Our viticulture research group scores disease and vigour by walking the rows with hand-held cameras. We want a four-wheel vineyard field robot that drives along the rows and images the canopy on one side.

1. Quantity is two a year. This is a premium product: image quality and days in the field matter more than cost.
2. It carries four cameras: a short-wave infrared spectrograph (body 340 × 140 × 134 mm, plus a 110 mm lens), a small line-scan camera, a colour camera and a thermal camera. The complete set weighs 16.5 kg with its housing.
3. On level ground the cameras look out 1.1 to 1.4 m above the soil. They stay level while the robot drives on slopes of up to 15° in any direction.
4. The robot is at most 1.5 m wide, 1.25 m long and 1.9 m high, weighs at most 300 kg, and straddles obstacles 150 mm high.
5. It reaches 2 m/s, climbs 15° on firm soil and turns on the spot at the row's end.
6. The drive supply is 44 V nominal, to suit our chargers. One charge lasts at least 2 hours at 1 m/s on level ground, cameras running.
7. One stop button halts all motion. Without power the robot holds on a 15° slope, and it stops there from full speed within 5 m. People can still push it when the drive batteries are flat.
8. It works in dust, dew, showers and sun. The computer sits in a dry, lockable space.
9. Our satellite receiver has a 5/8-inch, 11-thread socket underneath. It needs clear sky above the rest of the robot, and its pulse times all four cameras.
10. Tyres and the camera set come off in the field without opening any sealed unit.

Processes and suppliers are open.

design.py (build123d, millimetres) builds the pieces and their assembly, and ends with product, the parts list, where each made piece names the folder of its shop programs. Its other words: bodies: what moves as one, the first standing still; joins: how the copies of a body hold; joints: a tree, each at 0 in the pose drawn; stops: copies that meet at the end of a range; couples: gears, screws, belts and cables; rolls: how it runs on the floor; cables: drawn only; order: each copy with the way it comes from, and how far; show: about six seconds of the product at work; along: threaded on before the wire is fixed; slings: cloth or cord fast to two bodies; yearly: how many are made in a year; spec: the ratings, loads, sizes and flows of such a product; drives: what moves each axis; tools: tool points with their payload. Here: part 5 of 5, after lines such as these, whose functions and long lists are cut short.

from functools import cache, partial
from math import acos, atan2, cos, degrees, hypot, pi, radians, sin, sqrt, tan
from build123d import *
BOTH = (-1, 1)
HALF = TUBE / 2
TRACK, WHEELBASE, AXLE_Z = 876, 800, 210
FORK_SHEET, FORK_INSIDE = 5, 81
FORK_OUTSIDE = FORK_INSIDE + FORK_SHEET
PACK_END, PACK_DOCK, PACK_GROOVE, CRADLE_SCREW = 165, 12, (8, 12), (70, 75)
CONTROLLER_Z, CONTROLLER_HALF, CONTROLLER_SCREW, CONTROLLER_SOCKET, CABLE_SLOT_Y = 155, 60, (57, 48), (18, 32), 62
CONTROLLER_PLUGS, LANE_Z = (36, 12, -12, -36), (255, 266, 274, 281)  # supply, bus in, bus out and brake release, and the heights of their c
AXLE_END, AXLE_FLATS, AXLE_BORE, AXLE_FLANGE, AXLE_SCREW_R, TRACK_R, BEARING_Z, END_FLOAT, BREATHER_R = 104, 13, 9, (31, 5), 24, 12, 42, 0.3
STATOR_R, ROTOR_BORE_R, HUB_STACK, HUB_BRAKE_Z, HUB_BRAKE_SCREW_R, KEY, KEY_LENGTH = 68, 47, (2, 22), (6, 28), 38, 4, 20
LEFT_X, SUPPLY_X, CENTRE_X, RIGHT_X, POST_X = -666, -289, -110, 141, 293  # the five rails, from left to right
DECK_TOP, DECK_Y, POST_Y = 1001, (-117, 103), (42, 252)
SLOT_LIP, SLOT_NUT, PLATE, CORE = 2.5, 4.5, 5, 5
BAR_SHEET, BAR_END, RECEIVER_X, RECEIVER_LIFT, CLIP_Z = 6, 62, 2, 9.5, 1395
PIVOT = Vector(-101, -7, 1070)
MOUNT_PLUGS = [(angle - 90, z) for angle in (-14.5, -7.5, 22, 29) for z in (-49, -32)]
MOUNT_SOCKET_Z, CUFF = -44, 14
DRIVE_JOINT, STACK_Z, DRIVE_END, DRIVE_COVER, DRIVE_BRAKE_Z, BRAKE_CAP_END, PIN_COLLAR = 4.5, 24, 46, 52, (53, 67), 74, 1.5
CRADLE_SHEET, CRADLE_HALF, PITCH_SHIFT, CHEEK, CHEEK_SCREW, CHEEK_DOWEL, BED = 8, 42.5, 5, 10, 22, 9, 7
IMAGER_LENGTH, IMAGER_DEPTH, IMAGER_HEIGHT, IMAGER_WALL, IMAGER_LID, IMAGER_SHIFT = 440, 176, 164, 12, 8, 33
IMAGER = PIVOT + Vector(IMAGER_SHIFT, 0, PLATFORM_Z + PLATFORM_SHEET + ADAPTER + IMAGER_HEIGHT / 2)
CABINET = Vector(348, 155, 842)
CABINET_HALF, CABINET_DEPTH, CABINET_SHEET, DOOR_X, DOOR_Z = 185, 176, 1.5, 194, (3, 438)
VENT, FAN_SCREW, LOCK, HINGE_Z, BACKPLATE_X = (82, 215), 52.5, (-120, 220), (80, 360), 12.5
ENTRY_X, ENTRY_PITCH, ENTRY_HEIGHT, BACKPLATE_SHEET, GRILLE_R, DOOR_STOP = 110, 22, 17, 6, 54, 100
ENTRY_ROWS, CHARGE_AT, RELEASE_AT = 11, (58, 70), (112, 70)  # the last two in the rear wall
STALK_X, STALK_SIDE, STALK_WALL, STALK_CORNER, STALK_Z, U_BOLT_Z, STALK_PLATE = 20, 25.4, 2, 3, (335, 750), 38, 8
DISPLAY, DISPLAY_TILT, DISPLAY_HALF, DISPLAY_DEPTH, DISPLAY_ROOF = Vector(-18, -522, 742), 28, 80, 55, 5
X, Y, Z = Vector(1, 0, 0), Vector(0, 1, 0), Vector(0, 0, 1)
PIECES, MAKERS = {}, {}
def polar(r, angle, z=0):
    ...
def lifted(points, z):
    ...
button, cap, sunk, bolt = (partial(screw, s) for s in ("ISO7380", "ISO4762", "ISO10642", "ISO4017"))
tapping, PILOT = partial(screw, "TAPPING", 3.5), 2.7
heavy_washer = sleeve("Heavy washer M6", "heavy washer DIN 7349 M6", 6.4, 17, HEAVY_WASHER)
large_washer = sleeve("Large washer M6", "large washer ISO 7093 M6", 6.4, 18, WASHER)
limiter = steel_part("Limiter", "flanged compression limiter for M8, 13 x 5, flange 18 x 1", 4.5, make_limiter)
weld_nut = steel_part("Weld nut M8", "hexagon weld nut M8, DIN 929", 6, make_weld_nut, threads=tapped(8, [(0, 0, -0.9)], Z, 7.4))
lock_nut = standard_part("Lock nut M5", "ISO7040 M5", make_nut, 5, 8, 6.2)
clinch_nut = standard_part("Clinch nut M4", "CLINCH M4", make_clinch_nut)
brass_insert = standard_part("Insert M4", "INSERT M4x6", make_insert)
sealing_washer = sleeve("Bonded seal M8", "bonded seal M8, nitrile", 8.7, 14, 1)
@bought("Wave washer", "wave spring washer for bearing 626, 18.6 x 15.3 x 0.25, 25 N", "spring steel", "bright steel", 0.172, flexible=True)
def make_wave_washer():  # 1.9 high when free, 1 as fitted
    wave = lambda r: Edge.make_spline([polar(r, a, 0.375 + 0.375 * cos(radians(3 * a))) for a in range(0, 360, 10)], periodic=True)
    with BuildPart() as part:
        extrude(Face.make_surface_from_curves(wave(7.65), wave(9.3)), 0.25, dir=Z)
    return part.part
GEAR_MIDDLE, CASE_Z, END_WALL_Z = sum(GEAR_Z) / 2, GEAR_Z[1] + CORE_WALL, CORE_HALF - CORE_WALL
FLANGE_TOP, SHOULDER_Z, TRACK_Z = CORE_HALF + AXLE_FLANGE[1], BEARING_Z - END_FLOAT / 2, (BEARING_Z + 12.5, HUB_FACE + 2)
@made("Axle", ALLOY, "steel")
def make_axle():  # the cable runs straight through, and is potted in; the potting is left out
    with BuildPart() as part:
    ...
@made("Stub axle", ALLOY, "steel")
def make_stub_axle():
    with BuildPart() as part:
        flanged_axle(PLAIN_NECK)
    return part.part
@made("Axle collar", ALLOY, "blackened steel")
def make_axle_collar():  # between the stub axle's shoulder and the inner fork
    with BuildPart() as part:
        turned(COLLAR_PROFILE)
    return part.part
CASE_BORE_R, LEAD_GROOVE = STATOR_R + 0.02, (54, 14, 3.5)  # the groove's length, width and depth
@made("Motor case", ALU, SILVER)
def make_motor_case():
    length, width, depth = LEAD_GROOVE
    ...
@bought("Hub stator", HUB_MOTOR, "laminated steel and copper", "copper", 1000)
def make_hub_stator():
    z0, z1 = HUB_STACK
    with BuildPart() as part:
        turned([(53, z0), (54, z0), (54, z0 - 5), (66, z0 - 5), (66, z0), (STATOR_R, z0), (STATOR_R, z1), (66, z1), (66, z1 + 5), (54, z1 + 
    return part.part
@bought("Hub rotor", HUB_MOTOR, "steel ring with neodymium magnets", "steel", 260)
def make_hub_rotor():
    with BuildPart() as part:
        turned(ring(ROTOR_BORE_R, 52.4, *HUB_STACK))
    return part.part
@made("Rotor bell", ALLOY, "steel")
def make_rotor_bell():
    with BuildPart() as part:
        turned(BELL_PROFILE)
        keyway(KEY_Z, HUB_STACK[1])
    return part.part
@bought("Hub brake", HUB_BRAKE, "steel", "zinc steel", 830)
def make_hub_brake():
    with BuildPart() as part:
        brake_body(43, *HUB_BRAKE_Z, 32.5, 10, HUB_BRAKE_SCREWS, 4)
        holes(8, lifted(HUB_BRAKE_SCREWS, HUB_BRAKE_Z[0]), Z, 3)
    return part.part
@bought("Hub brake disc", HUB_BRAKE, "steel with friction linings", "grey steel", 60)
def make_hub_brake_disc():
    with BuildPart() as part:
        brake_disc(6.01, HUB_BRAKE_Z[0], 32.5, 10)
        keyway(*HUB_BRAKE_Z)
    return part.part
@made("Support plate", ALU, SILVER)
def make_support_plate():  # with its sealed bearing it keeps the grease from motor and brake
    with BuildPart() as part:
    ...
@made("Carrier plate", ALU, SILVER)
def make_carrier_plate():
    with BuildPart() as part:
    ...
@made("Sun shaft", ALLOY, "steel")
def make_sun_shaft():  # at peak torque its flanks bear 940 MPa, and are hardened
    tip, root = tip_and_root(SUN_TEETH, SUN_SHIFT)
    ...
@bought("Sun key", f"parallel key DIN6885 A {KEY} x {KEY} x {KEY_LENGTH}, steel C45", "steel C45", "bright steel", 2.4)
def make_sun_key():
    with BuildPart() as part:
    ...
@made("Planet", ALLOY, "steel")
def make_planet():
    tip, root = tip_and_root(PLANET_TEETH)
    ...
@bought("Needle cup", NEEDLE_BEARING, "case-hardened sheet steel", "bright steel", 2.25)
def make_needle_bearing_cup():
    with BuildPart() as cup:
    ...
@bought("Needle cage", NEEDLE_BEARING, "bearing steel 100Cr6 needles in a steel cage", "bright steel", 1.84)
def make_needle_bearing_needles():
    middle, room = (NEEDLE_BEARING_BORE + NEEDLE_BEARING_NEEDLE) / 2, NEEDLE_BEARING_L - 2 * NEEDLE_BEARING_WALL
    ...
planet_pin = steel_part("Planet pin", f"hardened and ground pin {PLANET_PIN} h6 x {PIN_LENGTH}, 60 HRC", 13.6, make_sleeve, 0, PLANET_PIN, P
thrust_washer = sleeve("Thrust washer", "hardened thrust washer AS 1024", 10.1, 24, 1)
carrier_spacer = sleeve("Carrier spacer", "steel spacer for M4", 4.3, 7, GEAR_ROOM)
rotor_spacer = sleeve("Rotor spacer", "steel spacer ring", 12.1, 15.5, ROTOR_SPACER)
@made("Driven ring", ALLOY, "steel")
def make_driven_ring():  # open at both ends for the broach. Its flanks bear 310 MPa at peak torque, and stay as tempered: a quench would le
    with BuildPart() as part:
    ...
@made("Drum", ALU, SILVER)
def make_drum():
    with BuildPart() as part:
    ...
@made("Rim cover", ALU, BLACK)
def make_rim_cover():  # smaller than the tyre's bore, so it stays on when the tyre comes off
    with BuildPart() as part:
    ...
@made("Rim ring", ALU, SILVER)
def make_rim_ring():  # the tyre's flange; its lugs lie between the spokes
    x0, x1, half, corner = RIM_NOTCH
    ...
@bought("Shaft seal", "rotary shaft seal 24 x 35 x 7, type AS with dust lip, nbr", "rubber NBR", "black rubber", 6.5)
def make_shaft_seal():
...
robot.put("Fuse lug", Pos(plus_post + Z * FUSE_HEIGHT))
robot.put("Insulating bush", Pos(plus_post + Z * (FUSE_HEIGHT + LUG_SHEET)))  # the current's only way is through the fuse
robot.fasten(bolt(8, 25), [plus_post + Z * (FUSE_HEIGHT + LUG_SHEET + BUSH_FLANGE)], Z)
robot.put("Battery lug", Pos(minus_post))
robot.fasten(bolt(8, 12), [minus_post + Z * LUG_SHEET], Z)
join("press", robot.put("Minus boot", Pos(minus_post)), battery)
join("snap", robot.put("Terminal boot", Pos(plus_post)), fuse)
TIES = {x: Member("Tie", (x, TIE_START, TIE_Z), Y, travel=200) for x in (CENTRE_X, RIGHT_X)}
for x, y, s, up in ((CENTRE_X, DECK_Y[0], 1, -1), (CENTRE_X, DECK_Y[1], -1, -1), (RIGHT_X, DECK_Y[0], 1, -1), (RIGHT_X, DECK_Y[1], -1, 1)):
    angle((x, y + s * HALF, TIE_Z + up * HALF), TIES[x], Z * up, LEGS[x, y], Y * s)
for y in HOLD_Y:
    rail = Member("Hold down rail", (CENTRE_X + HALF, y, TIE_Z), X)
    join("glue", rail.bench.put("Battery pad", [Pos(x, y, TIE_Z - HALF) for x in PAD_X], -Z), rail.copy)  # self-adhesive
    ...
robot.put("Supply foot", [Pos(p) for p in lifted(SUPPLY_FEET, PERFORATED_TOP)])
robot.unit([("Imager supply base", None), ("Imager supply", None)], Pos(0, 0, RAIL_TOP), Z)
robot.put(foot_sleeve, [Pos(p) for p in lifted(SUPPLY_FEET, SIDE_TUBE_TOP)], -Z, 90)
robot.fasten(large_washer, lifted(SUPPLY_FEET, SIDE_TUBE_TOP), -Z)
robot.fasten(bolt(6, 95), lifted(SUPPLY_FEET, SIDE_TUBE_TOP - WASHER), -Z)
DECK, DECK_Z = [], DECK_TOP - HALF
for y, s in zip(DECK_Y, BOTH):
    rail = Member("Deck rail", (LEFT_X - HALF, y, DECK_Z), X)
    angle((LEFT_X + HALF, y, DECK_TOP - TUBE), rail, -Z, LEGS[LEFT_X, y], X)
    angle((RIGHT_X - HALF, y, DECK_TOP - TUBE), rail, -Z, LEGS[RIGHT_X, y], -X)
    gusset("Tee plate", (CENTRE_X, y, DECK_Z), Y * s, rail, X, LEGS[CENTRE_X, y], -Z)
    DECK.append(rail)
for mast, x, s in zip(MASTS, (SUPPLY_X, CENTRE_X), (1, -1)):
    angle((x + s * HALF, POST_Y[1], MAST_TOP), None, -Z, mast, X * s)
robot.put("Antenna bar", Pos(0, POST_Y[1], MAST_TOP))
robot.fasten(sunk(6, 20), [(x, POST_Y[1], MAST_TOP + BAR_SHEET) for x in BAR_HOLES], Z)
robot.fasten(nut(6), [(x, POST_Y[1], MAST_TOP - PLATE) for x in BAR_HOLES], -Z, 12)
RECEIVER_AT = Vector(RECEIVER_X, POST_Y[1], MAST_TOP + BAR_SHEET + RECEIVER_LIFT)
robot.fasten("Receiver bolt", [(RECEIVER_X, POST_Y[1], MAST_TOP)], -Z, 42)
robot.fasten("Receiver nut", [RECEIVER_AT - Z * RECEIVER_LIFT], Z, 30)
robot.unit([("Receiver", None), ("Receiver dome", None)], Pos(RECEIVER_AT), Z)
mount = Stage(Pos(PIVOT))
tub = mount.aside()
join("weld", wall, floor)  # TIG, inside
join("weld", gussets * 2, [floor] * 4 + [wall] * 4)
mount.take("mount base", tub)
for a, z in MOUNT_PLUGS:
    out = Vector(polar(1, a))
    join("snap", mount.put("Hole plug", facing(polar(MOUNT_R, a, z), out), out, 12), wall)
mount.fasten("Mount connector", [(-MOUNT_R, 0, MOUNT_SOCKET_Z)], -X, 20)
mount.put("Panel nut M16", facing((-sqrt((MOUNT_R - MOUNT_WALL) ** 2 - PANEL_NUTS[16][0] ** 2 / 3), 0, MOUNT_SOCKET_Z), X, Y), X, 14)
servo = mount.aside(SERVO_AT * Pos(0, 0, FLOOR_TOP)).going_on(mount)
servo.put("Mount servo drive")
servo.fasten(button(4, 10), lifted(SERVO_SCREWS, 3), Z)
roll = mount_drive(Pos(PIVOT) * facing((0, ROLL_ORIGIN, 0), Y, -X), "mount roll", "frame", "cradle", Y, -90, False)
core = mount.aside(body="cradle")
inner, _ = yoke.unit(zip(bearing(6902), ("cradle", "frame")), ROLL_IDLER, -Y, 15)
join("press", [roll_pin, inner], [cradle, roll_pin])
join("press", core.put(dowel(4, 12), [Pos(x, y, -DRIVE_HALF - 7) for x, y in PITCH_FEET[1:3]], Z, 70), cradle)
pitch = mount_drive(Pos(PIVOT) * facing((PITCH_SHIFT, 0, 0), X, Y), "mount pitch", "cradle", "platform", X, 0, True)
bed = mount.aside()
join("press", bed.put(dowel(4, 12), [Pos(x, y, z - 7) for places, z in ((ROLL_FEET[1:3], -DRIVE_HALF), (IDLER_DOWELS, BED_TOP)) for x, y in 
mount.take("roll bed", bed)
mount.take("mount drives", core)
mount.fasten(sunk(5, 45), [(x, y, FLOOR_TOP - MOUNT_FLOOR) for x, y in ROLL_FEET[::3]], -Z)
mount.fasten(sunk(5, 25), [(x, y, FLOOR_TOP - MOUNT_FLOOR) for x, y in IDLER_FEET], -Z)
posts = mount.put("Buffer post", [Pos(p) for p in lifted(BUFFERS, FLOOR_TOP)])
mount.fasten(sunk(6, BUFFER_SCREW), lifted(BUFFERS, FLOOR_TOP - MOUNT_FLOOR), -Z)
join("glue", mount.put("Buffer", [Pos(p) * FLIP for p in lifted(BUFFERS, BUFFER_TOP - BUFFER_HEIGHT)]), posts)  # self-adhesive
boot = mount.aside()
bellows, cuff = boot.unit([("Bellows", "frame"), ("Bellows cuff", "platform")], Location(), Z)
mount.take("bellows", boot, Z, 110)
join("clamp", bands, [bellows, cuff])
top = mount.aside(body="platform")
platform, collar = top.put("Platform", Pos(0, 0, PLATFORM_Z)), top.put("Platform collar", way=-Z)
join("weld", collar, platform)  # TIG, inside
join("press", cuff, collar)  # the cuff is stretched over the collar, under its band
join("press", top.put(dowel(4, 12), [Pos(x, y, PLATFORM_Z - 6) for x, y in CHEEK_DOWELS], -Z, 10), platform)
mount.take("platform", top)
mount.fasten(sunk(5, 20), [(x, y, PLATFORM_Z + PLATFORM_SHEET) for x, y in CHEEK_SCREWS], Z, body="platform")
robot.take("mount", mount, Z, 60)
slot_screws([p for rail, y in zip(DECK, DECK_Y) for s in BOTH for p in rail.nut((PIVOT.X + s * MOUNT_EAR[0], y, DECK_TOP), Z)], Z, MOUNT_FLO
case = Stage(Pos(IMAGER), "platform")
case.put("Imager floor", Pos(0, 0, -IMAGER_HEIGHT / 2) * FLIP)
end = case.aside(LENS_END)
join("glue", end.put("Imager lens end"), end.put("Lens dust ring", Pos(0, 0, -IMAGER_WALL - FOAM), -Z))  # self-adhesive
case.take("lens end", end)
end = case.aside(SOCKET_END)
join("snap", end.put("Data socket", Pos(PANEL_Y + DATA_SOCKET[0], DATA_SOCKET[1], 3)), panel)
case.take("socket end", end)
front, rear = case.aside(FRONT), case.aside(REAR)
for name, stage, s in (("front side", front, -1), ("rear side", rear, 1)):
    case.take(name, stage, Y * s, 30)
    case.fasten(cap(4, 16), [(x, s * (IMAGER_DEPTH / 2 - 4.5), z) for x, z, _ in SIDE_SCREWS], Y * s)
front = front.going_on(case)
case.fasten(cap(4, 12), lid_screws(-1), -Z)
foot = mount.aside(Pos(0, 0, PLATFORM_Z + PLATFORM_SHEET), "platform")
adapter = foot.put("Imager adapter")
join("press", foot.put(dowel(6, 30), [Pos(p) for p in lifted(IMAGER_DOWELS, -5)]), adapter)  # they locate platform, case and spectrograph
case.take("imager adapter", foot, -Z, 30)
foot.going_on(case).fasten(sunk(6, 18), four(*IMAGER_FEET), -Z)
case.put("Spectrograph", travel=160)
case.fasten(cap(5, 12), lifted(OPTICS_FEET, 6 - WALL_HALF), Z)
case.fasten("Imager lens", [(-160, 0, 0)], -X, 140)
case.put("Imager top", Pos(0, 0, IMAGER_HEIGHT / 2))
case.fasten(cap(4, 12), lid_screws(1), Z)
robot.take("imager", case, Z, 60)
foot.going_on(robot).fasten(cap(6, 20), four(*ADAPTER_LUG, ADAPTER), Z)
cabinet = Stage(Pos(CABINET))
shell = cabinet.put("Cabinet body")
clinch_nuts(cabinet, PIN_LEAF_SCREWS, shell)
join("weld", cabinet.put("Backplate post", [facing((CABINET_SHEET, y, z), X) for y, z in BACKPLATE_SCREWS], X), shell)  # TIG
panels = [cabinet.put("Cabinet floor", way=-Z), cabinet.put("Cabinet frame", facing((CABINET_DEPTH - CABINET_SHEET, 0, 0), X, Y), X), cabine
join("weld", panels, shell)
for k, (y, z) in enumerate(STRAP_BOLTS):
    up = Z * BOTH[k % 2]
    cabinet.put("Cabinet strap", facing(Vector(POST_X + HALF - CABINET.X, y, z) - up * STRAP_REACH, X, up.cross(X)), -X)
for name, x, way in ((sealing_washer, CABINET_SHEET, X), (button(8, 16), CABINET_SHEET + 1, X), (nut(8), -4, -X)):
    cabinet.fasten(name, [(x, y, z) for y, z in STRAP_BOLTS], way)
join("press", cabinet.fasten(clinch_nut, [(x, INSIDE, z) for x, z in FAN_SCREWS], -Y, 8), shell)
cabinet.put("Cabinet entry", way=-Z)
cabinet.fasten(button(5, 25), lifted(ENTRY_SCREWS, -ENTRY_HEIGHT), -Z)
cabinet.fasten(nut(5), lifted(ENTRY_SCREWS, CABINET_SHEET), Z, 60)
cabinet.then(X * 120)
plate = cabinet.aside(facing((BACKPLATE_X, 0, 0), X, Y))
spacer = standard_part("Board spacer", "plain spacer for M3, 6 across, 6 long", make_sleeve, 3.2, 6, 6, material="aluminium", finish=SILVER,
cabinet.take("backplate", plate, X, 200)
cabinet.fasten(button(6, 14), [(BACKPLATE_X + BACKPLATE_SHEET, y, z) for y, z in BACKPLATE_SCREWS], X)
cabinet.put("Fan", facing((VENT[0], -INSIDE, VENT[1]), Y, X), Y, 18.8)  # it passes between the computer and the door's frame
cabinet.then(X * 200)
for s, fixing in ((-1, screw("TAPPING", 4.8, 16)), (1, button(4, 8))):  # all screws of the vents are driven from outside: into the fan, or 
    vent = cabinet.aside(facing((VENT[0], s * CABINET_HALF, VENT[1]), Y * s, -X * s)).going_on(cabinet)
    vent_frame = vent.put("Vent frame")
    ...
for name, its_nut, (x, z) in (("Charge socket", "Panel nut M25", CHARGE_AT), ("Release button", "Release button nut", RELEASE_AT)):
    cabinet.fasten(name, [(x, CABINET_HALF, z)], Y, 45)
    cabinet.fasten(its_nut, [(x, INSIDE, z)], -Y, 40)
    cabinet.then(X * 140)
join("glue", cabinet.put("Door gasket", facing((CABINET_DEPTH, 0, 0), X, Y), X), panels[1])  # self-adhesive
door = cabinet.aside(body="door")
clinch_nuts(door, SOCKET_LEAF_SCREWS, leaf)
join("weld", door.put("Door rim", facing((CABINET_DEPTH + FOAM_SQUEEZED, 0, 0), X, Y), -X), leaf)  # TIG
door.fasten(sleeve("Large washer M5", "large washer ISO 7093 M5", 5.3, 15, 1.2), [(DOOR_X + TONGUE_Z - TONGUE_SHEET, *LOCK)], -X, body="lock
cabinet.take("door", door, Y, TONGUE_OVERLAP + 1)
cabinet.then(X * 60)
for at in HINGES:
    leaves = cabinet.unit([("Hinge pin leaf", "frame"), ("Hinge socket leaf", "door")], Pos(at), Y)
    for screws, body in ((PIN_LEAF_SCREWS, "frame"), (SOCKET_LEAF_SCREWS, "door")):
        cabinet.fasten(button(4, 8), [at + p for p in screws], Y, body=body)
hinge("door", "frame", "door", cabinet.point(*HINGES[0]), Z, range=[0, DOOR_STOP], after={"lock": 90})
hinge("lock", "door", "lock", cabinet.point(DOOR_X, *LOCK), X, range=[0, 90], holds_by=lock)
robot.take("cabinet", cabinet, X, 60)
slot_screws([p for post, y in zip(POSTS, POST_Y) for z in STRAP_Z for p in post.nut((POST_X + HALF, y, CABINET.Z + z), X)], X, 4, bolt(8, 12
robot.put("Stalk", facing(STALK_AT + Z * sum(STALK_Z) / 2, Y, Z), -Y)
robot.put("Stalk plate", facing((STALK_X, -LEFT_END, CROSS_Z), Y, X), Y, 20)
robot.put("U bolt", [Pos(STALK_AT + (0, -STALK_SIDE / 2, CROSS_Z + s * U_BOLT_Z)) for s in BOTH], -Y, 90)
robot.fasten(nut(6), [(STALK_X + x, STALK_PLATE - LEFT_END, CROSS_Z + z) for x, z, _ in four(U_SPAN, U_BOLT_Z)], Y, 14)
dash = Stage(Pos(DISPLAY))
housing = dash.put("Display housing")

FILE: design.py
join("glue", dash.put("Display module", SCREEN.location * Pos(0, LCD_Y), -SCREEN.z_dir, 70), housing)  # bonded with foam tape
dash.put("Stop collar", Pos(*STOP_AT, HOOD_TOP))
dash.fasten("Stop button", [(*STOP_AT, HOOD_TOP + 2)], Z, 35)
dash.fasten("Panel nut M16", [(*STOP_AT, HOOD_TOP - DISPLAY_ROOF)], -Z, 21)
lid = dash.aside()
back = lid.put("Display back")
lid.fasten("Cable gland", [BACK.from_local_coords((*DISPLAY_GLAND, -4))], -SCREEN.z_dir)
lid.fasten("Panel nut M25", [BACK.from_local_coords(DISPLAY_GLAND)], SCREEN.z_dir)
dash.take("display back", lid, -SCREEN.z_dir, 60)
dash.fasten(tapping(16), [BACK.from_local_coords((*p, -4)) for p in LID_SCREWS], -SCREEN.z_dir)
robot.take("dashboard", dash, Z, 50)
robot.fasten(button(5, 45), [STALK_AT + (STALK_SIDE / 2 + 5, 0, STALK_Z[1] - 22)], X)
robot.fasten(lock_nut, [STALK_AT + (-STALK_SIDE / 2 - 5, 0, STALK_Z[1] - 22)], -X, 11)
PENDANT = Pos(DISPLAY) * SCREEN.location * Pos(PENDANT_X, PENDANT_Y, PENDANT_BACK)
join("rests", robot.put("Pendant", PENDANT, SCREEN.y_dir, 26), back)
robot.then(SCREEN.z_dir * 60)


# ---- Small units on the frame
def holder(name, at, out, x, members):
    """Starts a holder on the bench. members: (member, hole) for each of its screws."""
    stage = Stage(facing(at, out, x))
    stage.copy = stage.put(name)
    stage.put(limiter, [Pos(hole) for _, hole in members], Z, 30)

    def hang():
        robot.take(name.lower(), stage, out, 30)
        slot_screws([p for member, hole in members for p in member.nut(stage.point(*hole), out)], out, PLATE + 1)

    return stage, hang


monitor, hang = holder("Monitor holder", (-287, DECK_Y[0] - HALF, DECK_Z), -Y, X, [(DECK[0], p) for p in MONITOR_SCREWS])
monitor.unit([("Battery meter", None), ("Meter keypad", None)], Pos(*METER_AT, PLATE), Z)
shunt = monitor.put("Shunt", Pos(*SHUNT_AT, PLATE))
join("snap", monitor.put("Shunt cover", Pos(*SHUNT_AT, PLATE)), shunt)
monitor.fasten(button(4, 10), [Vector(p) + Vector(METER_AT) for p in METER_SCREWS] + [Vector(p) + Vector(SHUNT_AT) for p in UNIT_SCREWS], -Z)
hang()
switch, hang = holder("Switch plate", (RIGHT_X, DECK_Y[0] - HALF, 964), -Y, X, [(LEGS[RIGHT_X, DECK_Y[0]], (0, y, 0)) for y in (0, SWITCH_FOOT_SCREW)])
hang()
switch = switch.going_on(robot)
switch.unit([("Isolator", None), ("Isolator knob", None)], Pos(0, SWITCH_Y, SWITCH_PLATE), Z)
switch.put("Bus bar", Pos(0, BUS_Y, SWITCH_PLATE))
switch.fasten(tapping(32), [Vector(p) + (0, y, SWITCH_PLATE + 22) for points, y in ((SWITCH_SCREWS, SWITCH_Y), (BUS_SCREWS, BUS_Y)) for p in points], Z)
adapter, hang = holder("Adapter box", (POST_X, POST_Y[0] - HALF, 788), -Y, X, [(POSTS[0], (0, y, 0)) for y in BOX_TABS])
join("glue", adapter.put("Bus adapter", Pos(-21, 7, 71), Y), adapter.copy)  # foam tape
adapter.put("Adapter box lid", way=Y, travel=9)
adapter.then(Z * 90)
adapter.fasten(tapping(19), [(x, 30, 7.5) for x, *_ in BOX_SCREWS], Y)
hang()
radio, hang = holder("Radio holder", (SUPPLY_X + RADIO_SCREW, POST_Y[1] - HALF, 902), -Y, X, [(mast, (s * RADIO_SCREW, 0, 0)) for mast, s in zip(MASTS, BOTH)])
join("glue", radio.put("Radio", Pos(0, 3, PLATE), -Y, 70), radio.copy)  # foam tape
hang()
sensor, hang = holder("Sensor mount", (-622, DECK_Y[1], DECK_TOP), Z, X, [(DECK[1], p) for p in SENSOR_FEET])
hang()
sensor = sensor.going_on(robot)
sensor.put("Inertial unit", Pos(0, 0, 19))
sensor.fasten(tapping(13), lifted(SENSOR_SCREWS, 22), Z, 35)
junction, hang = holder("Junction box", (14, DECK_Y[1] + HALF, DECK_Z), Y, -X, [(DECK[1], (0, 0, 0))])
join("glue", junction.put("Sensor hub", Pos(0, 39, JUNCTION_OFF + 3), Y), junction.copy)  # foam tape
junction.put("Junction box cap", facing((0, 62, JUNCTION_OFF + 42), Y, X), Y)
junction.fasten(tapping(13), [Vector(p) + Y * 3 for p in JUNCTION_SCREWS], Y)
hang()
_, hang = holder("Cable clip", (CENTRE_X + HALF, POST_Y[1], CLIP_Z), X, Y, [(MASTS[1], (0, 0, 0))])
hang()

# ---- Traction packs: each slides into a front fork, and comes out again after one thumb screw
for bay in BAYS.values():
    bay = bay.going_on(robot)
    bay.put("Traction pack", way=-Y, travel=400)
    bay.fasten("Pack screw", [PACK_SCREW_AT + Y * PACK_DOCK], Y, 24)


# ---- Cables
# 44 V, 2 x 40 A, from the two traction packs: each one's cradle feeds the two 20 A wheel controllers of its side through a 30 A fuse each.
#   A controller drives its hub motor (3 x 2.5 mm2: 14 A, 40 A for 10 s), reads its Hall sensors and thermistor, and lifts its brake (24 V, 0.9 A),
#   by one cable through the axle, which turns up inside the cover to its plug. It brakes with 60 N m at most, which is 0.45 g. The packs are charged out of the robot.
# Vehicle bus (44 V 1 A from the front left controller, CAN, enable loop): from the dashboard to the front controllers, on to the rear
#   ones, and on to the bus adapter, from where the loop goes on to the converter. The stop button's two closed contacts lie in this
#   loop: it opens the phases of all six motors, and their spring brakes close, as they do when a supply fails. The pendant hangs on the dashboard.
# 12.8 V, 60 A, from the payload battery: plus by fuse, isolator and bus bar, minus by the shunt, to the fused terminals. These feed the
#   computer (5 A), switch, fan, battery meter, imager supply (9 A), converter (20 A), release converter (8 A, at rest only) and trigger board (1.4 A).
# Charging, 14.6 V, 30 A, 5 hours: from the charge socket, plus by a 40 A fuse of the terminals and its own lead to the isolator's battery side, and so
#   through the battery's fuse; minus to the terminals, on the load side of the shunt, so that the meter counts it. The isolator may be off.
# Brake release, 24 V, 3.7 A, from the release converter, which runs while the release button is held: by a cable to each wheel controller, and there
#   through a diode straight to the brake's coil. It needs no traction pack, working controller or enable loop, and can't turn a motor. Let go, the brakes close.
# 24 V, 10 A, from the converter, whose plug also takes the computer's CAN: to the mount's servo drive, which has an output (6 A, 12 A peak),
#   a brake output (0.3 A) and an encoder input for each motor, and an input for the platform's gyro. 24 V, 3.3 A, from the imager supply: to the spectrograph.
# The trigger board passes 12 V on to the three small cameras and to the receiver with its radio, and the receiver's data to one serial port of the computer.
#   By the other port the computer starts and stops each of its four outputs, and sets their rates, which it keeps in step with the receiver's pulse.
#   Each output has 12 V, a pull-up and ground on its plug: three go to the small cameras, the fourth to the frame grabber's input, for the spectrograph.
# 5 V from the computer's USB: inertial unit and bus adapter.
# Cables are tied to the tubes and profiles every 200 mm; the ties, and plugs other than those drawn, are left out
CABLES, RUBBER, RED, INSERT_R = [], "black rubber", "#c81e1e plastic", 4.6


def cable(d, finish, *way):
    """way: points on the frame, or (body, point)."""
    bodies, points = zip(*[(p[0], Vector(p[1])) if isinstance(next(iter(p)), str) else ("frame", Vector(p)) for p in way])
    legs = [(b - a).normalized() for a, b in zip(points, points[1:])]
    spans = [(b - a).length for a, b in zip(points, points[1:])]
    headings = [legs[0], *((u * t + v * s).normalized() for u, v, s, t in zip(legs, legs[1:], spans, spans[1:])), legs[-1]]
    CABLES.append({"d": d, "finish": finish, "through": [[body, [round(v, 1) for v in p], [round(v, 3) for v in h]] for body, p, h in zip(bodies, points, headings)]})


def on(body, origin, *points):
    return [(body, origin + Vector(p)) for p in points]


def to_controller(side, end, plug):
    """From a module's inner end, between its pack and its outer fork, and through the slot to a plug on the controller: 0 the supply's, 1 and 2 the bus's, 3 the brake release's."""
    lane, top = LANE_Z[plug], (FORK_OUTSIDE + CONTROLLER_SOCKET[0], CONTROLLER_PLUGS[plug], CONTROLLER_Z + CONTROLLER_HALF + 12)
    way = [(OUTLET_X[1], 205, lane + 2 * plug), (OUTLET_X[1], 120, lane), (OUTLET_X[1] + 1, 90, lane), (FORK_INSIDE + 2.5, CABLE_SLOT_Y + 2 - 2 * plug, lane + 0.5), (top[0] - 8 + 2.5 * plug, top[1] + 12 + 6 * plug, lane - 5), top]
    return [MODULES[side, end].point(x, -side * end * y, z) for x, y, z in way]


def from_dashboard(angle):
    """From the display module out through one of its gland's holes."""
    x, y, _ = polar(INSERT_R, angle)
    return [DISPLAY + BACK.from_local_coords((DISPLAY_GLAND[0] + x, DISPLAY_GLAND[1] + y, z)) for z in (DISPLAY_DEPTH - 18, -38)] + [DISPLAY + (x - 19, y + 114, y - 34)]


MOTOR_BEND, MOTOR_LEAN = 25, 30  # the motor's cable turns up from the axle's end, and stays 7 mm inside the cover's face
MOTOR_LOOP = [(AXLE_END - 4 + MOTOR_BEND * sin(radians(a)), *polar(MOTOR_BEND * (1 - cos(radians(a))), 90 - MOTOR_LEAN)[:2]) for a in range(0, 121, 30)]
for side in BOTH:
    bay, front = BAYS[side], -WHEELBASE / 2
    for end in BOTH:
        point = MODULES[side, end].point
        plug = (FORK_OUTSIDE + CONTROLLER_SOCKET[0], CONTROLLER_SOCKET[1], CONTROLLER_Z - CONTROLLER_HALF - 26)
        cable(8, RUBBER, *[point(*p) for p in ((FLANGE_TOP, 0, 0), (AXLE_END - 15, 0, 0), *MOTOR_LOOP, (110.5, 27.5, 48), (plug[0] + 0.6, plug[1] - 0.5, plug[2] - 5), plug)])
        groove = END_WALL_Z + LEAD_GROOVE[2] / 2
        cable(3, RUBBER, *[point(*p) for p in ((FLANGE_TOP, 0, 0), (groove + 2.6, 2.7, 0), (groove, 9.5, 0), (groove, 14, 0), (groove, 46, 0), (groove - 0.8, 53, 0), (HUB_STACK[1] + 5, 58, 0))])  # flat: phases and sensors
        cable(1.6, RED, *[point(*p) for p in ((FLANGE_TOP, 0, 2.5), (groove + 2.6, 2.7, 3), (groove, 9.5, 3.5), (groove, 22, 4), (HUB_BRAKE_Z[1], 29, 4))])
    cable(7, RUBBER, bay.point(side * OUTLET_X[1], PACK_END - 12, OUTLET_Z), *to_controller(side, -1, 0)[1:])
    cable(7, RUBBER, *[bay.point(OUTLET_X[0], PACK_END + PACK_DOCK + y, OUTLET_Z - 4) for y in (12, 40)], *to_controller(side, 1, 0))
    along_the_tube = ([(-8, -395, 682), (46, -409, 658), (54, -429, 615), (60, -423, 572), (100, front, 558), (240, front + 5, 556), (300, -335, 545), (325, -235, 510)] if side > 0 else
                      [(-38, -383, 672), (-32, -355, 610), (-60, -290, 575), (-230, -235, 555), (-310, -200, 515)])
    turning_in = [(side * x, y, z) for x, y, z in ((385, -150, 500), (470, -127, 492), (508, -160, 482))]
    cable(5, RUBBER, *from_dashboard(90 - 60 * side), *along_the_tube, *turning_in, *to_controller(side, -1, 1))
    cable(5, RUBBER, *to_controller(side, -1, 2)[::-1], (side * (TRACK / 2 + OUTLET_X[1]), 0, 505), *to_controller(side, 1, 2))
in_the_box = lambda *points: [adapter.point(*p) for p in points]
cable(4, "#9a9da2 plastic", *in_the_box((-35, 14, 57), (-35, 8, 47), (-35, -5, 43), (-35, -34, 45)), (250, -18, 720), (215, -5, 640), (240, 0, 550), (340, 0, 500), (450, 110, 487), (503, 153, 482), *to_controller(1, 1, 1))
cable(3, RED, DISPLAY + (*STOP_AT, HOOD_TOP - 24), DISPLAY + (*STOP_AT, HOOD_TOP - 40), DISPLAY + SCREEN.from_local_coords((STOP_AT[0], LCD_Y + 10, -18)))


def coil(start, end, turns, r=9):
    start, end = Vector(start), Vector(end)
    return [start + (end - start) * (k / turns / 4) + Vector(polar(r, 90 * k)) for k in range(4 * turns + 1)]

cable(3.5, "#3a3c40 rubber", *[(PENDANT * Pos(0, y, 12)).position for y in (-46, -60)], (60, -505, 645), (52, -480, 600), *coil((41, -477, 570), (32, -487, 250), 25),
      *coil((22, -469, 246), (14, -467, 630), 28), (0, -460, 660), (-30, -440, 655), (-42, -413, 662), (-39, -401, 684), *from_dashboard(270)[::-1])

# The units in the cabinet: where their leads end
TERMINALS, COMPUTER, SWITCH, CONVERTER, RELEASE = (CABINET + p for p in ((45, -30, 67), (72, -30, 245), (46.5, -80, 190), (50.5, 45, 190), (36, 107, 75)))
TRIGGER = {name: CABINET + (33, BOARD_AT[0] + x + 1, BOARD_AT[1] + y + 1) for name, (x, y) in BOARD_PLUGS.items()}


def through_entry(slot, unit, y):
    """From under one of the places of the cabinet's entry to a unit."""
    entry, end = CABINET + ENTRY_PLACES[slot], unit + Y * y
    near, span = end - Z * 22 if unit == COMPUTER else end + X * 25, end - entry
    bends = [entry + (span.X * across, span.Y * across, span.Z * up) for across, up in ((0.12, 0.33), (0.5, 0.52), (0.88, 0.7))]
    return [entry - Z * 36, entry - Z * ENTRY_HEIGHT, entry - Z * 4, entry, *(bends if unit in (TERMINALS, RELEASE) else [entry + Z * 14, (entry + near) / 2 + X * 25, near]), end]


def to_cabinet(slot, unit, y, start=0):
    """Down the trunk behind the right legs, between the posts and into the cabinet."""
    a, b = ((k - 1.5) * 8 for k in divmod(slot - 1, 4))
    trunk = [(122 + b, 160 + a, 925), (135 + b, 160 + a, 790), (215 + b / 2, 148 + a, 706 + b), (335, 132 + a, 716 + b), (CABINET.X + ENTRY_PLACES[slot].X - 22, CABINET.Y + ENTRY_PLACES[slot].Y * 0.8, 765 + b)]
    return trunk[start:] + through_entry(slot, unit, y)


cable(8, RED, plus_post + (0, -32, 16.5), plus_post + (0, -60, 20), (62, 50, 872), (90, -40, 905), (112, -95, 925), (112, -150, 925))
cable(8, RED, (141, -162, 890), (141, -162, 880))
for k, (d, z, last) in enumerate(((5, 874, (432, 5, 790)), (5, 880, (448, 0, 794)), (6, 893, (420, 28, 792)))):  # two from the bus bar; the charging lead to the isolator
    cable(d, RED, (172, -160, z), (200, -150, 876 + 7 * k), (250, -110, 858 + 7 * k), (320, -66, 842 + 6 * k), (385, -45, 806 + 6 * k), last, *through_entry(k, TERMINALS, -65 + 12 * k))
cable(8, RUBBER, minus_post + (0, -32, 4.5), minus_post + (-4, -55, 12), (-75, 95, 880), (-150, 30, 925), (-190, -90, 945), (-245, -116, 922), (-285, -146, 909), (-312, -176, 922), (-329, -176, 938), (-339, -161, 946))
behind_the_monitor = [Vector(p) for p in ((-190, -100, 940), (-120, -20, 940), (20, 40, 935), (90, 150, 890))]
cable(7, RUBBER, (-383, -161, 946), (-372, -182, 930), (-310, -170, 904), (-252, -126, 906), *behind_the_monitor, *to_cabinet(4, TERMINALS, -30, 1))
cable(2, RUBBER, (-299, -148, 940), (-306, -149, 930), (-296, -148, 917), (-270, -130, 918), *[p + Z * 6 for p in behind_the_monitor], *to_cabinet(9, TERMINALS, 20, 1))
cable(2, "#e08020 plastic", (-329, -152, 952), (-315, -156, 948), (-299, -148, 950))
cable(6, RUBBER, (-400, 128, 700), (-400, 180, 700), (-340, 295, 695), (120, 295, 695), (205, 210, 700), *to_cabinet(7, TERMINALS, 5, 2))

# Brake release: with the trunk to behind the rear perforated tube, under it to each side, and between the side tubes into the modules
for k, (side, end) in enumerate(MODULES):
    drop = [(250, 174 + 6 * k, 698), (215, 160 + 6 * k, 650), (205, 135 + 6 * k, 590)]
    under = [(165, 98 + 3 * end, 555), (60, 80 + 3 * end, 562), (-170, 78 + 3 * end, 562), (-250, 62 + 3 * end, 548)] if side < 0 else [(215, 108 + 3 * end, 545), (255, 62 + 4 * end, 525)]
    turning_in = [(side * x, y, z) for x, y, z in ((320, 30 + 4 * end, 516), (400, 12 * end, 513), (465, 115 * end, 510), (502, 155 * end, 503))]
    cable(4, RUBBER, *to_cabinet(18 + k, RELEASE, 12 * k - 18, 3)[::-1], *drop, *under, *turning_in, *to_controller(side, end, 3))

# Cameras: each lead hangs in a loop that takes the mount's tilt; those of the small imager have theirs under the deck
cable(6, "#1f8f96 plastic", *on("platform", IMAGER, (-64, -196, 4), (-35, -200, -2)), (-58, -218, 1205), (-10, -220, 1152), (35, -190, 1085), (66, -105, 1022), (66, -60, 985), (66, -30, 925), (72, 20, 905), (78, 70, 930), (95, 135, 945), *to_cabinet(3, SWITCH, -30, 1))
cable(5, "#d9dad6 plastic", *on("platform", IMAGER, (-68, -220, -8), (-40, -222, -14)), (-62, -226, 1198), (-16, -224, 1146), (28, -192, 1079), (59, -104, 1018), (59, -58, 978), (58, -32, 918), (64, 20, 897), (70, 74, 922), (88, 138, 935), *to_cabinet(13, TRIGGER["Camera 1"], 0, 1))
for k, (x, z) in enumerate(SIDE_CAMERAS):
    for d, dz, way_in in ((5, 0, to_cabinet(5 + k, SWITCH, 20 * k)), (4, -9, to_cabinet(15 + k, TRIGGER[f"Camera {2 + k}"], 0))):  # data; supply and trigger
        lead = on("platform", IMAGER, (28 - x, IMAGER_DEPTH / 2 + 20, z + dz), (70 - x, IMAGER_DEPTH / 2 + 24, z + dz - 4))
        cable(d, RUBBER, *lead, *[(px + dz, py + 8 * k, pz + dz) for px, py, pz in ((-85, 195, 1190), (-55, 208, 1090), (-20, 185, 995), (70, 178, 965))], *way_in)
for s, rest in ((1, [(-30, 200, 1130), (-20, 205, 1010), (70, 195, 965), *to_cabinet(8, COMPUTER, 20)]), (-1, [(-60, 215, 1150), (-225, 200, 1060), (-280, 205, 930), (-300, 200, 770), (-330, 165, 706), (-330, 128, 700)])):
    cable(6, RUBBER, *on("platform", IMAGER + (s * ENTRY_PITCH / 2 - IMAGER_ENTRY.X, 0, IMAGER_ENTRY.Y), (0, 52, 0), (0, 88, 0), (0, 106, 0), (0, 124, 0), (-25, 164, -12)), *rest)

# Mount
cable(6, RUBBER, *[PIVOT + p for p in ((-265, 0, -44), (-290, 10, -52), (-280, 50, -100), (-200, 150, -122), (0, 172, -112), (170, 178, -125))], *to_cabinet(10, CONVERTER, 0, 1))


def to_servo(*points):
    """Points on the mount's servo drive."""
    return [servo.point(*p) for p in points]


cable(6, RUBBER, *[PIVOT + p for p in ((-151, 0, MOUNT_SOCKET_Z), (-128, -3, -46))], *to_servo((-18, -58, 12), (-18, -37, 12)))
ROLL_LEAD_Y, PITCH_LEAD_X = ROLL_ORIGIN + DRIVE_END - 4, PITCH_SHIFT + DRIVE_END - 4
for d, start, k in ((5, [(0, ROLL_LEAD_Y, -22), (0, ROLL_LEAD_Y, -38)], 0), (2, [(0, ROLL_ORIGIN + DRIVE_BRAKE_Z[1] - 4, -DRIVE_BRAKE_R), (-2, ROLL_LEAD_Y + 17, -42)], 5)):  # motor and encoder; brake
    cable(d, RUBBER, *[PIVOT + p for p in (*start, (-13 - k, 113, -54), (-54 - k, 88, -54), (-82 - k, 42, -42), (-88 - k, 2, -20))], *to_servo((k - 24, -38, 50), (k - 12, -26, 42), (k - 10, -25, 22)))
for d, x, y, k in ((5, PITCH_LEAD_X, 22, 0), (2, PITCH_SHIFT + DRIVE_BRAKE_Z[1] - 4, DRIVE_BRAKE_R, 5)):
    cable(d, RUBBER, *on("cradle", PIVOT, (x, y, 0), (x, 42, 0)), *[PIVOT + p for p in ((66 + 2 * k, 68, -15), (92 + k, 52, -42), (102 + k, 15, -54), (100 + k, -25, -55), (75, -66 - k, -54), (25, -82 - k, -38))],
          *to_servo((k - 32, 42, 50), (k - 13, 27, 42), (k - 10, 25, 22)))
cable(3, RUBBER, *on("platform", PIVOT, (GYRO_X, -12, 71), (GYRO_X, -34, 68)), *[PIVOT + p for p in ((25, -75, 40), (-5, -85, 5), (-45, -65, 10))], *to_servo((-12, 0, 45), (-10, 0, 22)))

# Receiver, radio, inertial unit and bus adapter
for k, rest in enumerate(([(-92, 207, 990), (-100, 203, 900), (-118, 210, 850), (-150, 216, 848), (-165, 217, 880)], [(-30, 215, 1000), (85, 190, 955), *to_cabinet(14, TRIGGER["Receiver"], 0, 1)])):
    cable(5, RUBBER, RECEIVER_AT + (6 * k - 13, -34, 24), RECEIVER_AT + (6 * k - 14, -34, -20), (7 * k - 48, 222, 1450), *[(6 * k - 81.5, 224.5, z) for z in (CLIP_Z + 25, CLIP_Z - 25, 1080)], *rest)
cable(4, RUBBER, (-630, 67, 1031), (-634, 48, 1022), (-620, 45, 985), (-570, 72, 945), (-515, 128, 948), (-400, 142, 972), (-150, 142, 972), (-45, 152, 960), (2, 162, 975), (10, 161, 1005), (10, 153, 1018))
cable(4, RUBBER, (18, 153, 1018), (18, 161, 1005), (32, 162, 968), (105, 160, 920), *to_cabinet(11, COMPUTER, 50, 1))
cable(4, "#9a9da2 plastic", *in_the_box((25, 7, 64), (33, 4, 62), (39, -5, 57), (39, -20, 49), (37, -34, 47)), (338, -12, 728), (385, 45, 730), (445, 140, 765), *through_entry(12, COMPUTER, 70))
cable(3, RUBBER, *in_the_box((-8, 4, 57), (-4, 3, 47), (14, -2, 42), (29, -13, 41), (32, -34, 42)), (333, -8, 733), (380, 48, 735), (452, 195, 768), *through_entry(17, CONVERTER, -20))

# In the cabinet
for d, start, end in ((5, -55, COMPUTER + Y * -70), (3, -40, SWITCH + (-12, 10, -40)), (6, 55, CONVERTER + (-14, 0, -37)), (3, 68, TRIGGER["Supply"]), (3, -70, CABINET + (80, 12 - INSIDE, VENT[1] - 60))):
    top = TERMINALS + (5, start, 46)
    cable(d, RED, top, top + Z * 12, *([(top + end) / 2 + X * 45] if end.Z - top.Z > 60 else []), end)
cable(5, "#1f8f96 plastic", SWITCH + (0, 35, 15), SWITCH + (22, 35, 25), COMPUTER + Y * -12)
cable(3, RUBBER, CONVERTER + (0, 20, 20), CONVERTER + (24, 15, 30), COMPUTER + Y * 88)
for name, z in (("Computer", 102), ("Camera 4", 77)):  # two serial ports; the frame grabber's trigger input
    cable(4, RUBBER, TRIGGER[name], TRIGGER[name] + (20, -1, 2), COMPUTER + (-3, 111, z - 3), COMPUTER + (0, 95, z))
cable(5, RED, TERMINALS + (-5, 75, 33), RELEASE + (0, -30, 28))
cable(3, RUBBER, RELEASE + (12.5, 13, 25), RELEASE + (45, 13, 20), CABINET + (RELEASE_AT[0] - 4, 132, RELEASE_AT[1] + 4), CABINET + (RELEASE_AT[0], CABINET_HALF - RELEASE_DEPTH, RELEASE_AT[1]))
cable(8, RUBBER, *[CABINET + (CHARGE_AT[0], CABINET_HALF - y, CHARGE_AT[1]) for y in (12, 30)], CABINET + (70, 105, 72), CABINET + (68, 70, 76), TERMINALS + (10, 75, 13))

if __name__ == "__main__":
    assembly = Compound(children=[
        *copies("Side tube"),  # Side tube
        *copies("Top plate"),  # Top plate
        *copies("Pack keeper"),  # Pack keeper
        *copies("Inner fork"),  # Inner fork
        *copies("Outer fork"),  # Outer fork
        *copies("Slot grommet"),  # Slot grommet
        *copies("Countersunk screw M6x12"),  # Countersunk screw M6x12
        *copies("Set screw M6x10"),  # Set screw M6x10
        *copies("Button screw M5x8"),  # Button screw M5x8
        *copies("Clamp bar"),  # Clamp bar
        *copies("Button screw M8x20"),  # Button screw M8x20
        *copies("Set screw M8x40"),  # Set screw M8x40
        *copies("Flange nut M8"),  # Flange nut M8
        *copies("Pack tray"),  # Pack tray
        *copies("Weld nut M8"),  # Weld nut M8
        *copies("Pack cradle"),  # Pack cradle
        *copies("Button screw M4x10"),  # Button screw M4x10
        *copies("Button screw M8x16"),  # Button screw M8x16
        *copies("Support plate"),  # Support plate
        *copies("Bearing 6901 inner"),  # Bearing 6901 inner
        *copies("Bearing 6901 outer"),  # Bearing 6901 outer
        *copies("Sun shaft"),  # Sun shaft
        *copies("Rotor spacer"),  # Rotor spacer
        *copies("Sun key"),  # Sun key
        *copies("Rotor bell"),  # Rotor bell
        *copies("Hub rotor"),  # Hub rotor
        *copies("Planet pin"),  # Planet pin
        *copies("Dowel 4x12"),  # Dowel 4x12
        *copies("Motor case"),  # Motor case
        *copies("Hub stator"),  # Hub stator
        *copies("Hub brake"),  # Hub brake
        *copies("Hub brake disc"),  # Hub brake disc
        *copies("Button screw M4x25"),  # Button screw M4x25
        *copies("Dowel 5x10"),  # Dowel 5x10
        *copies("Axle"),  # Axle
        *copies("Countersunk screw M5x12"),  # Countersunk screw M5x12
        *copies("Thrust washer"),  # Thrust washer
        *copies("Planet"),  # Planet
        *copies("Needle cup"),  # Needle cup
        *copies("Needle cage"),  # Needle cage
        *copies("Carrier spacer"),  # Carrier spacer
        *copies("Bearing 6800 inner"),  # Bearing 6800 inner
        *copies("Bearing 6800 outer"),  # Bearing 6800 outer
        *copies("Carrier plate"),  # Carrier plate
        *copies("Button screw M4x35"),  # Button screw M4x35
        *copies("Wave washer"),  # Wave washer
        *copies("Stub axle"),  # Stub axle
        *copies("Drum"),  # Drum
        *copies("Dowel 4x16"),  # Dowel 4x16
        *copies("Driven ring"),  # Driven ring
        *copies("Button screw M4x20"),  # Button screw M4x20
        *copies("Rim cover"),  # Rim cover
        *copies("Bearing 6005 inner"),  # Bearing 6005 inner
        *copies("Bearing 6005 outer"),  # Bearing 6005 outer
        *copies("Shaft seal"),  # Shaft seal
        *copies("Rim O-ring"),  # Rim O-ring
        *copies("Hub breather"),  # Hub breather
        *copies("Button screw M5x12"),  # Button screw M5x12
        *copies("Tyre"),  # Tyre
        *copies("Rim ring"),  # Rim ring
        *copies("Button screw M5x16"),  # Button screw M5x16
        *copies("Tyre valve"),  # Tyre valve
        *copies("Torque arm"),  # Torque arm
        *copies("Axle collar"),  # Axle collar
        *copies("Tab washer"),  # Tab washer
        *copies("Flange nut M16"),  # Flange nut M16
        *copies("Wheel controller"),  # Wheel controller
        *copies("Cover grommet"),  # Cover grommet
        *copies("Fork cover"),  # Fork cover
        *copies("Cover post"),  # Cover post
        *copies("Cover peg"),  # Cover peg
        *copies("Cap screw M6x16"),  # Cap screw M6x16
        *copies("Tube plug"),  # Tube plug
        *copies("Cross tube"),  # Cross tube
        *copies("Saddle bar"),  # Saddle bar
        *copies("Saddle base"),  # Saddle base
        *copies("Saddle cap"),  # Saddle cap
        *copies("Countersunk screw M6x25"),  # Countersunk screw M6x25
        *copies("Countersunk screw M6x16"),  # Countersunk screw M6x16
        *copies("Perforated tube"),  # Perforated tube
        *copies("Stop sleeve"),  # Stop sleeve
        *copies("Battery stop"),  # Battery stop
        *copies("Large washer M6"),  # Large washer M6
        *copies("Hexagon bolt M6x50"),  # Hexagon bolt M6x50
        *copies("Flange nut M6"),  # Flange nut M6
        *copies("Clamp half"),  # Clamp half
        *copies("Rail"),  # Rail
        *copies("Profile cap"),  # Profile cap
        *copies("Left rail"),  # Left rail
        *copies("Rail end bracket"),  # Rail end bracket
        *copies("Countersunk screw M6x20"),  # Countersunk screw M6x20
        *copies("Left leg"),  # Left leg
        *copies("Angle bracket"),  # Angle bracket
        *copies("Double slot nut"),  # Double slot nut
        *copies("Centre leg"),  # Centre leg
        *copies("Tee plate"),  # Tee plate
        *copies("Triple slot nut"),  # Triple slot nut
        *copies("Right leg"),  # Right leg
        *copies("Cabinet post"),  # Cabinet post
        *copies("Corner plate"),  # Corner plate
        *copies("Antenna post"),  # Antenna post
        *copies("Payload battery"),  # Payload battery
        *copies("Battery foam"),  # Battery foam
        *copies("Battery fuse"),  # Battery fuse
        *copies("Fuse lug"),  # Fuse lug
        *copies("Insulating bush"),  # Insulating bush
        *copies("Hexagon bolt M8x25"),  # Hexagon bolt M8x25
        *copies("Battery lug"),  # Battery lug
        *copies("Hexagon bolt M8x12"),  # Hexagon bolt M8x12
        *copies("Minus boot"),  # Minus boot
        *copies("Terminal boot"),  # Terminal boot
        *copies("Tie"),  # Tie
        *copies("Hold down rail"),  # Hold down rail
        *copies("Battery pad"),  # Battery pad
        *copies("Joining strip"),  # Joining strip
        *copies("Slot nut"),  # Slot nut
        *copies("Heavy washer M6"),  # Heavy washer M6
        *copies("Button screw M6x55"),  # Button screw M6x55
        *copies("Supply foot"),  # Supply foot
        *copies("Imager supply base"),  # Imager supply base
        *copies("Imager supply"),  # Imager supply
        *copies("Foot sleeve"),  # Foot sleeve
        *copies("Hexagon bolt M6x95"),  # Hexagon bolt M6x95
        *copies("Deck rail"),  # Deck rail
        *copies("Antenna bar"),  # Antenna bar
        *copies("Receiver bolt"),  # Receiver bolt
        *copies("Receiver nut"),  # Receiver nut
        *copies("Receiver"),  # Receiver
        *copies("Receiver dome"),  # Receiver dome
        *copies("Mount floor"),  # Mount floor
        *copies("Mount wall"),  # Mount wall
        *copies("Ear gusset"),  # Ear gusset
        *copies("Hole plug"),  # Hole plug
        *copies("Mount connector"),  # Mount connector
        *copies("Panel nut M16"),  # Panel nut M16
        *copies("Mount servo drive"),  # Mount servo drive
        *copies("Gear housing"),  # Gear housing
        *copies("Output bearing inner"),  # Output bearing inner
        *copies("Output bearing outer"),  # Output bearing outer
        *copies("Nose O-ring"),  # Nose O-ring
        *copies("Bearing retainer"),  # Bearing retainer
        *copies("Output seal"),  # Output seal
        *copies("Button screw M3x12"),  # Button screw M3x12
        *copies("Output shaft"),  # Output shaft
        *copies("Dowel 4x10"),  # Dowel 4x10
        *copies("Cup hub"),  # Cup hub
        *copies("Friction shim"),  # Friction shim
        *copies("Flexspline"),  # Flexspline
        *copies("Clamp disc"),  # Clamp disc
        *copies("Cap screw M3x16"),  # Cap screw M3x16
        *copies("Circular spline"),  # Circular spline
        *copies("Cap screw M3x12"),  # Cap screw M3x12
        *copies("Joint O-ring"),  # Joint O-ring
        *copies("Motor housing"),  # Motor housing
        *copies("Flanged bearing 6800 inner"),  # Flanged bearing 6800 inner
        *copies("Flanged bearing 6800 outer"),  # Flanged bearing 6800 outer
        *copies("Drive stator"),  # Drive stator
        *copies("Rotor shaft"),  # Rotor shaft
        *copies("Drive rotor"),  # Drive rotor
        *copies("Encoder ring"),  # Encoder ring
        *copies("Wave generator"),  # Wave generator
        *copies("End washer"),  # End washer
        *copies("Button screw M3x6"),  # Button screw M3x6
        *copies("Set screw M3x5"),  # Set screw M3x5
        *copies("Set screw M4x4"),  # Set screw M4x4
        *copies("Drive cover"),  # Drive cover
        *copies("Encoder board"),  # Encoder board
        *copies("Drive brake"),  # Drive brake
        *copies("Drive brake disc"),  # Drive brake disc
        *copies("Cap screw M4x55"),  # Cap screw M4x55
        *copies("Cradle"),  # Cradle
        *copies("Idler pin"),  # Idler pin
        *copies("Brake cap"),  # Brake cap
        *copies("Cap screw M4x60"),  # Cap screw M4x60
        *copies("Driven cheek"),  # Driven cheek
        *copies("Cap screw M4x14"),  # Cap screw M4x14
        *copies("Bearing 6902 inner"),  # Bearing 6902 inner
        *copies("Bearing 6902 outer"),  # Bearing 6902 outer
        *copies("Idler cheek"),  # Idler cheek
        *copies("Idler stand"),  # Idler stand
        *copies("Roll stand"),  # Roll stand
        *copies("Countersunk screw M5x45"),  # Countersunk screw M5x45
        *copies("Countersunk screw M5x25"),  # Countersunk screw M5x25
        *copies("Buffer post"),  # Buffer post
        *copies("Buffer"),  # Buffer
        *copies("Bellows"),  # Bellows
        *copies("Bellows cuff"),  # Bellows cuff
        *copies("Band clamp"),  # Band clamp
        *copies("Platform"),  # Platform
        *copies("Platform collar"),  # Platform collar
        *copies("Platform gyro"),  # Platform gyro
        *copies("Countersunk screw M5x20"),  # Countersunk screw M5x20
        *copies("Cap screw M8x16"),  # Cap screw M8x16
        *copies("Imager floor"),  # Imager floor
        *copies("Imager lens end"),  # Imager lens end
        *copies("Lens dust ring"),  # Lens dust ring
        *copies("Lens hood"),  # Lens hood
        *copies("Cap screw M4x20"),  # Cap screw M4x20
        *copies("Imager socket end"),  # Imager socket end
        *copies("Socket panel"),  # Socket panel
        *copies("Button screw M3x8"),  # Button screw M3x8
        *copies("Small capped socket"),  # Small capped socket
        *copies("Large capped socket"),  # Large capped socket
        *copies("Panel nut M25"),  # Panel nut M25
        *copies("Data socket"),  # Data socket
        *copies("Dryer cartridge"),  # Dryer cartridge
        *copies("Imager front side"),  # Imager front side
        *copies("Camera plate"),  # Camera plate
        *copies("Small imager"),  # Small imager
        *copies("Small imager lid"),  # Small imager lid
        *copies("Countersunk screw M5x16"),  # Countersunk screw M5x16
        *copies("Imager rear side"),  # Imager rear side
        *copies("Imager entry"),  # Imager entry
        *copies("Colour camera"),  # Colour camera
        *copies("Button screw M4x16"),  # Button screw M4x16
        *copies("Thermal camera"),  # Thermal camera
        *copies("Cap screw M4x16"),  # Cap screw M4x16
        *copies("Button screw M4x12"),  # Button screw M4x12
        *copies("Cap screw M4x12"),  # Cap screw M4x12
        *copies("Imager adapter"),  # Imager adapter
        *copies("Dowel 6x30"),  # Dowel 6x30
        *copies("Countersunk screw M6x18"),  # Countersunk screw M6x18
        *copies("Spectrograph"),  # Spectrograph
        *copies("Cap screw M5x12"),  # Cap screw M5x12
        *copies("Imager lens"),  # Imager lens
        *copies("Imager top"),  # Imager top
        *copies("Cap screw M6x20"),  # Cap screw M6x20
        *copies("Cabinet body"),  # Cabinet body
        *copies("Clinch nut M4"),  # Clinch nut M4
        *copies("Backplate post"),  # Backplate post

        *copies("Cabinet floor"),  # Cabinet floor
        *copies("Cabinet frame"),  # Cabinet frame
        *copies("Cabinet roof"),  # Cabinet roof
        *copies("Cabinet strap"),  # Cabinet strap
        *copies("Bonded seal M8"),  # Bonded seal M8
        *copies("Cabinet entry"),  # Cabinet entry
        *copies("Button screw M5x25"),  # Button screw M5x25
        *copies("Flange nut M5"),  # Flange nut M5
        *copies("Backplate"),  # Backplate
        *copies("Computer"),  # Computer
        *copies("Button screw M4x8"),  # Button screw M4x8
        *copies("Network switch"),  # Network switch
        *copies("Converter"),  # Converter
        *copies("Release converter"),  # Release converter
        *copies("Terminals"),  # Terminals
        *copies("Board spacer"),  # Board spacer
        *copies("Trigger board"),  # Trigger board
        *copies("Button screw M6x14"),  # Button screw M6x14
        *copies("Fan"),  # Fan
        *copies("Vent frame"),  # Vent frame
        *copies("Tapping screw 4.8x16"),  # Tapping screw 4.8x16
        *copies("Filter mat"),  # Filter mat
        *copies("Vent hood"),  # Vent hood
        *copies("Insert M4"),  # Insert M4
        *copies("Charge socket"),  # Charge socket
        *copies("Release button"),  # Release button
        *copies("Release button nut"),  # Release button nut
        *copies("Door gasket"),  # Door gasket
        *copies("Cabinet door"),  # Cabinet door
        *copies("Door rim"),  # Door rim
        *copies("Lock housing"),  # Lock housing
        *copies("Lock barrel"),  # Lock barrel
        *copies("Panel nut M20"),  # Panel nut M20
        *copies("Lock tongue"),  # Lock tongue
        *copies("Large washer M5"),  # Large washer M5
        *copies("Button screw M5x10"),  # Button screw M5x10
        *copies("Hinge pin leaf"),  # Hinge pin leaf
        *copies("Hinge socket leaf"),  # Hinge socket leaf
        *copies("Stalk"),  # Stalk
        *copies("Stalk plate"),  # Stalk plate
        *copies("U bolt"),  # U bolt
        *copies("Display housing"),  # Display housing
        *copies("Display module"),  # Display module
        *copies("Stop collar"),  # Stop collar
        *copies("Stop button"),  # Stop button
        *copies("Display back"),  # Display back
        *copies("Cable gland"),  # Cable gland
        *copies("Tapping screw 3.5x16"),  # Tapping screw 3.5x16
        *copies("Button screw M5x45"),  # Button screw M5x45
        *copies("Lock nut M5"),  # Lock nut M5
        *copies("Pendant"),  # Pendant
        *copies("Monitor holder"),  # Monitor holder
        *copies("Limiter"),  # Limiter
        *copies("Battery meter"),  # Battery meter
        *copies("Meter keypad"),  # Meter keypad
        *copies("Shunt"),  # Shunt
        *copies("Shunt cover"),  # Shunt cover
        *copies("Switch plate"),  # Switch plate
        *copies("Isolator"),  # Isolator
        *copies("Isolator knob"),  # Isolator knob
        *copies("Bus bar"),  # Bus bar
        *copies("Tapping screw 3.5x32"),  # Tapping screw 3.5x32
        *copies("Adapter box"),  # Adapter box
        *copies("Bus adapter"),  # Bus adapter
        *copies("Adapter box lid"),  # Adapter box lid
        *copies("Tapping screw 3.5x19"),  # Tapping screw 3.5x19
        *copies("Radio holder"),  # Radio holder
        *copies("Radio"),  # Radio
        *copies("Sensor mount"),  # Sensor mount
        *copies("Inertial unit"),  # Inertial unit
        *copies("Tapping screw 3.5x13"),  # Tapping screw 3.5x13
        *copies("Junction box"),  # Junction box
        *copies("Sensor hub"),  # Sensor hub
        *copies("Junction box cap"),  # Junction box cap
        *copies("Cable clip"),  # Cable clip
        *copies("Traction pack"),  # Traction pack
        *copies("Pack screw"),  # Pack screw
    ])

product = {
    "name": "Four-wheel vineyard imaging robot",
    "yearly": 2,
    "pieces": {name: PIECES[name] for name in PLACES},
    "bodies": BODIES, "joins": JOINS, "joints": JOINTS, "couples": COUPLES, "drives": DRIVES,
    "stops": [{"joint": "door", "at": DOOR_STOP, "between": leaves[::-1]}],
    "slings": [[bellows, "frame", "platform"]],  # the bellows only folds and seals; the buffers stop the platform
    "rolls": {"along": [0, -1, 0], "wheels": WHEELS},
    "tools": [{"on": platform, "at": [PIVOT.X, PIVOT.Y, IMAGER.Z], "payload_kg": 16.5}],  # the mount's rated load is the set of cameras itself, centred here and held by the platform's four M6 screws and two dowels; nothing goes on top of it
    "cables": CABLES,
    "order": robot.steps,
    "show": [
        {"move": {"roll": 350, "mount roll": 14}, "seconds": 1.5},
        {"move": {"roll": 700, "mount roll": -14, "mount pitch": 10}, "seconds": 1.8},
        {"move": {"roll": 1050, "mount roll": 0, "mount pitch": -12}, "seconds": 1.5},
        {"move": {"roll": 1300, "mount pitch": 0}, "seconds": 1.2},
    ],
    "spec": {"grams": 247000, "volts": 44},
}
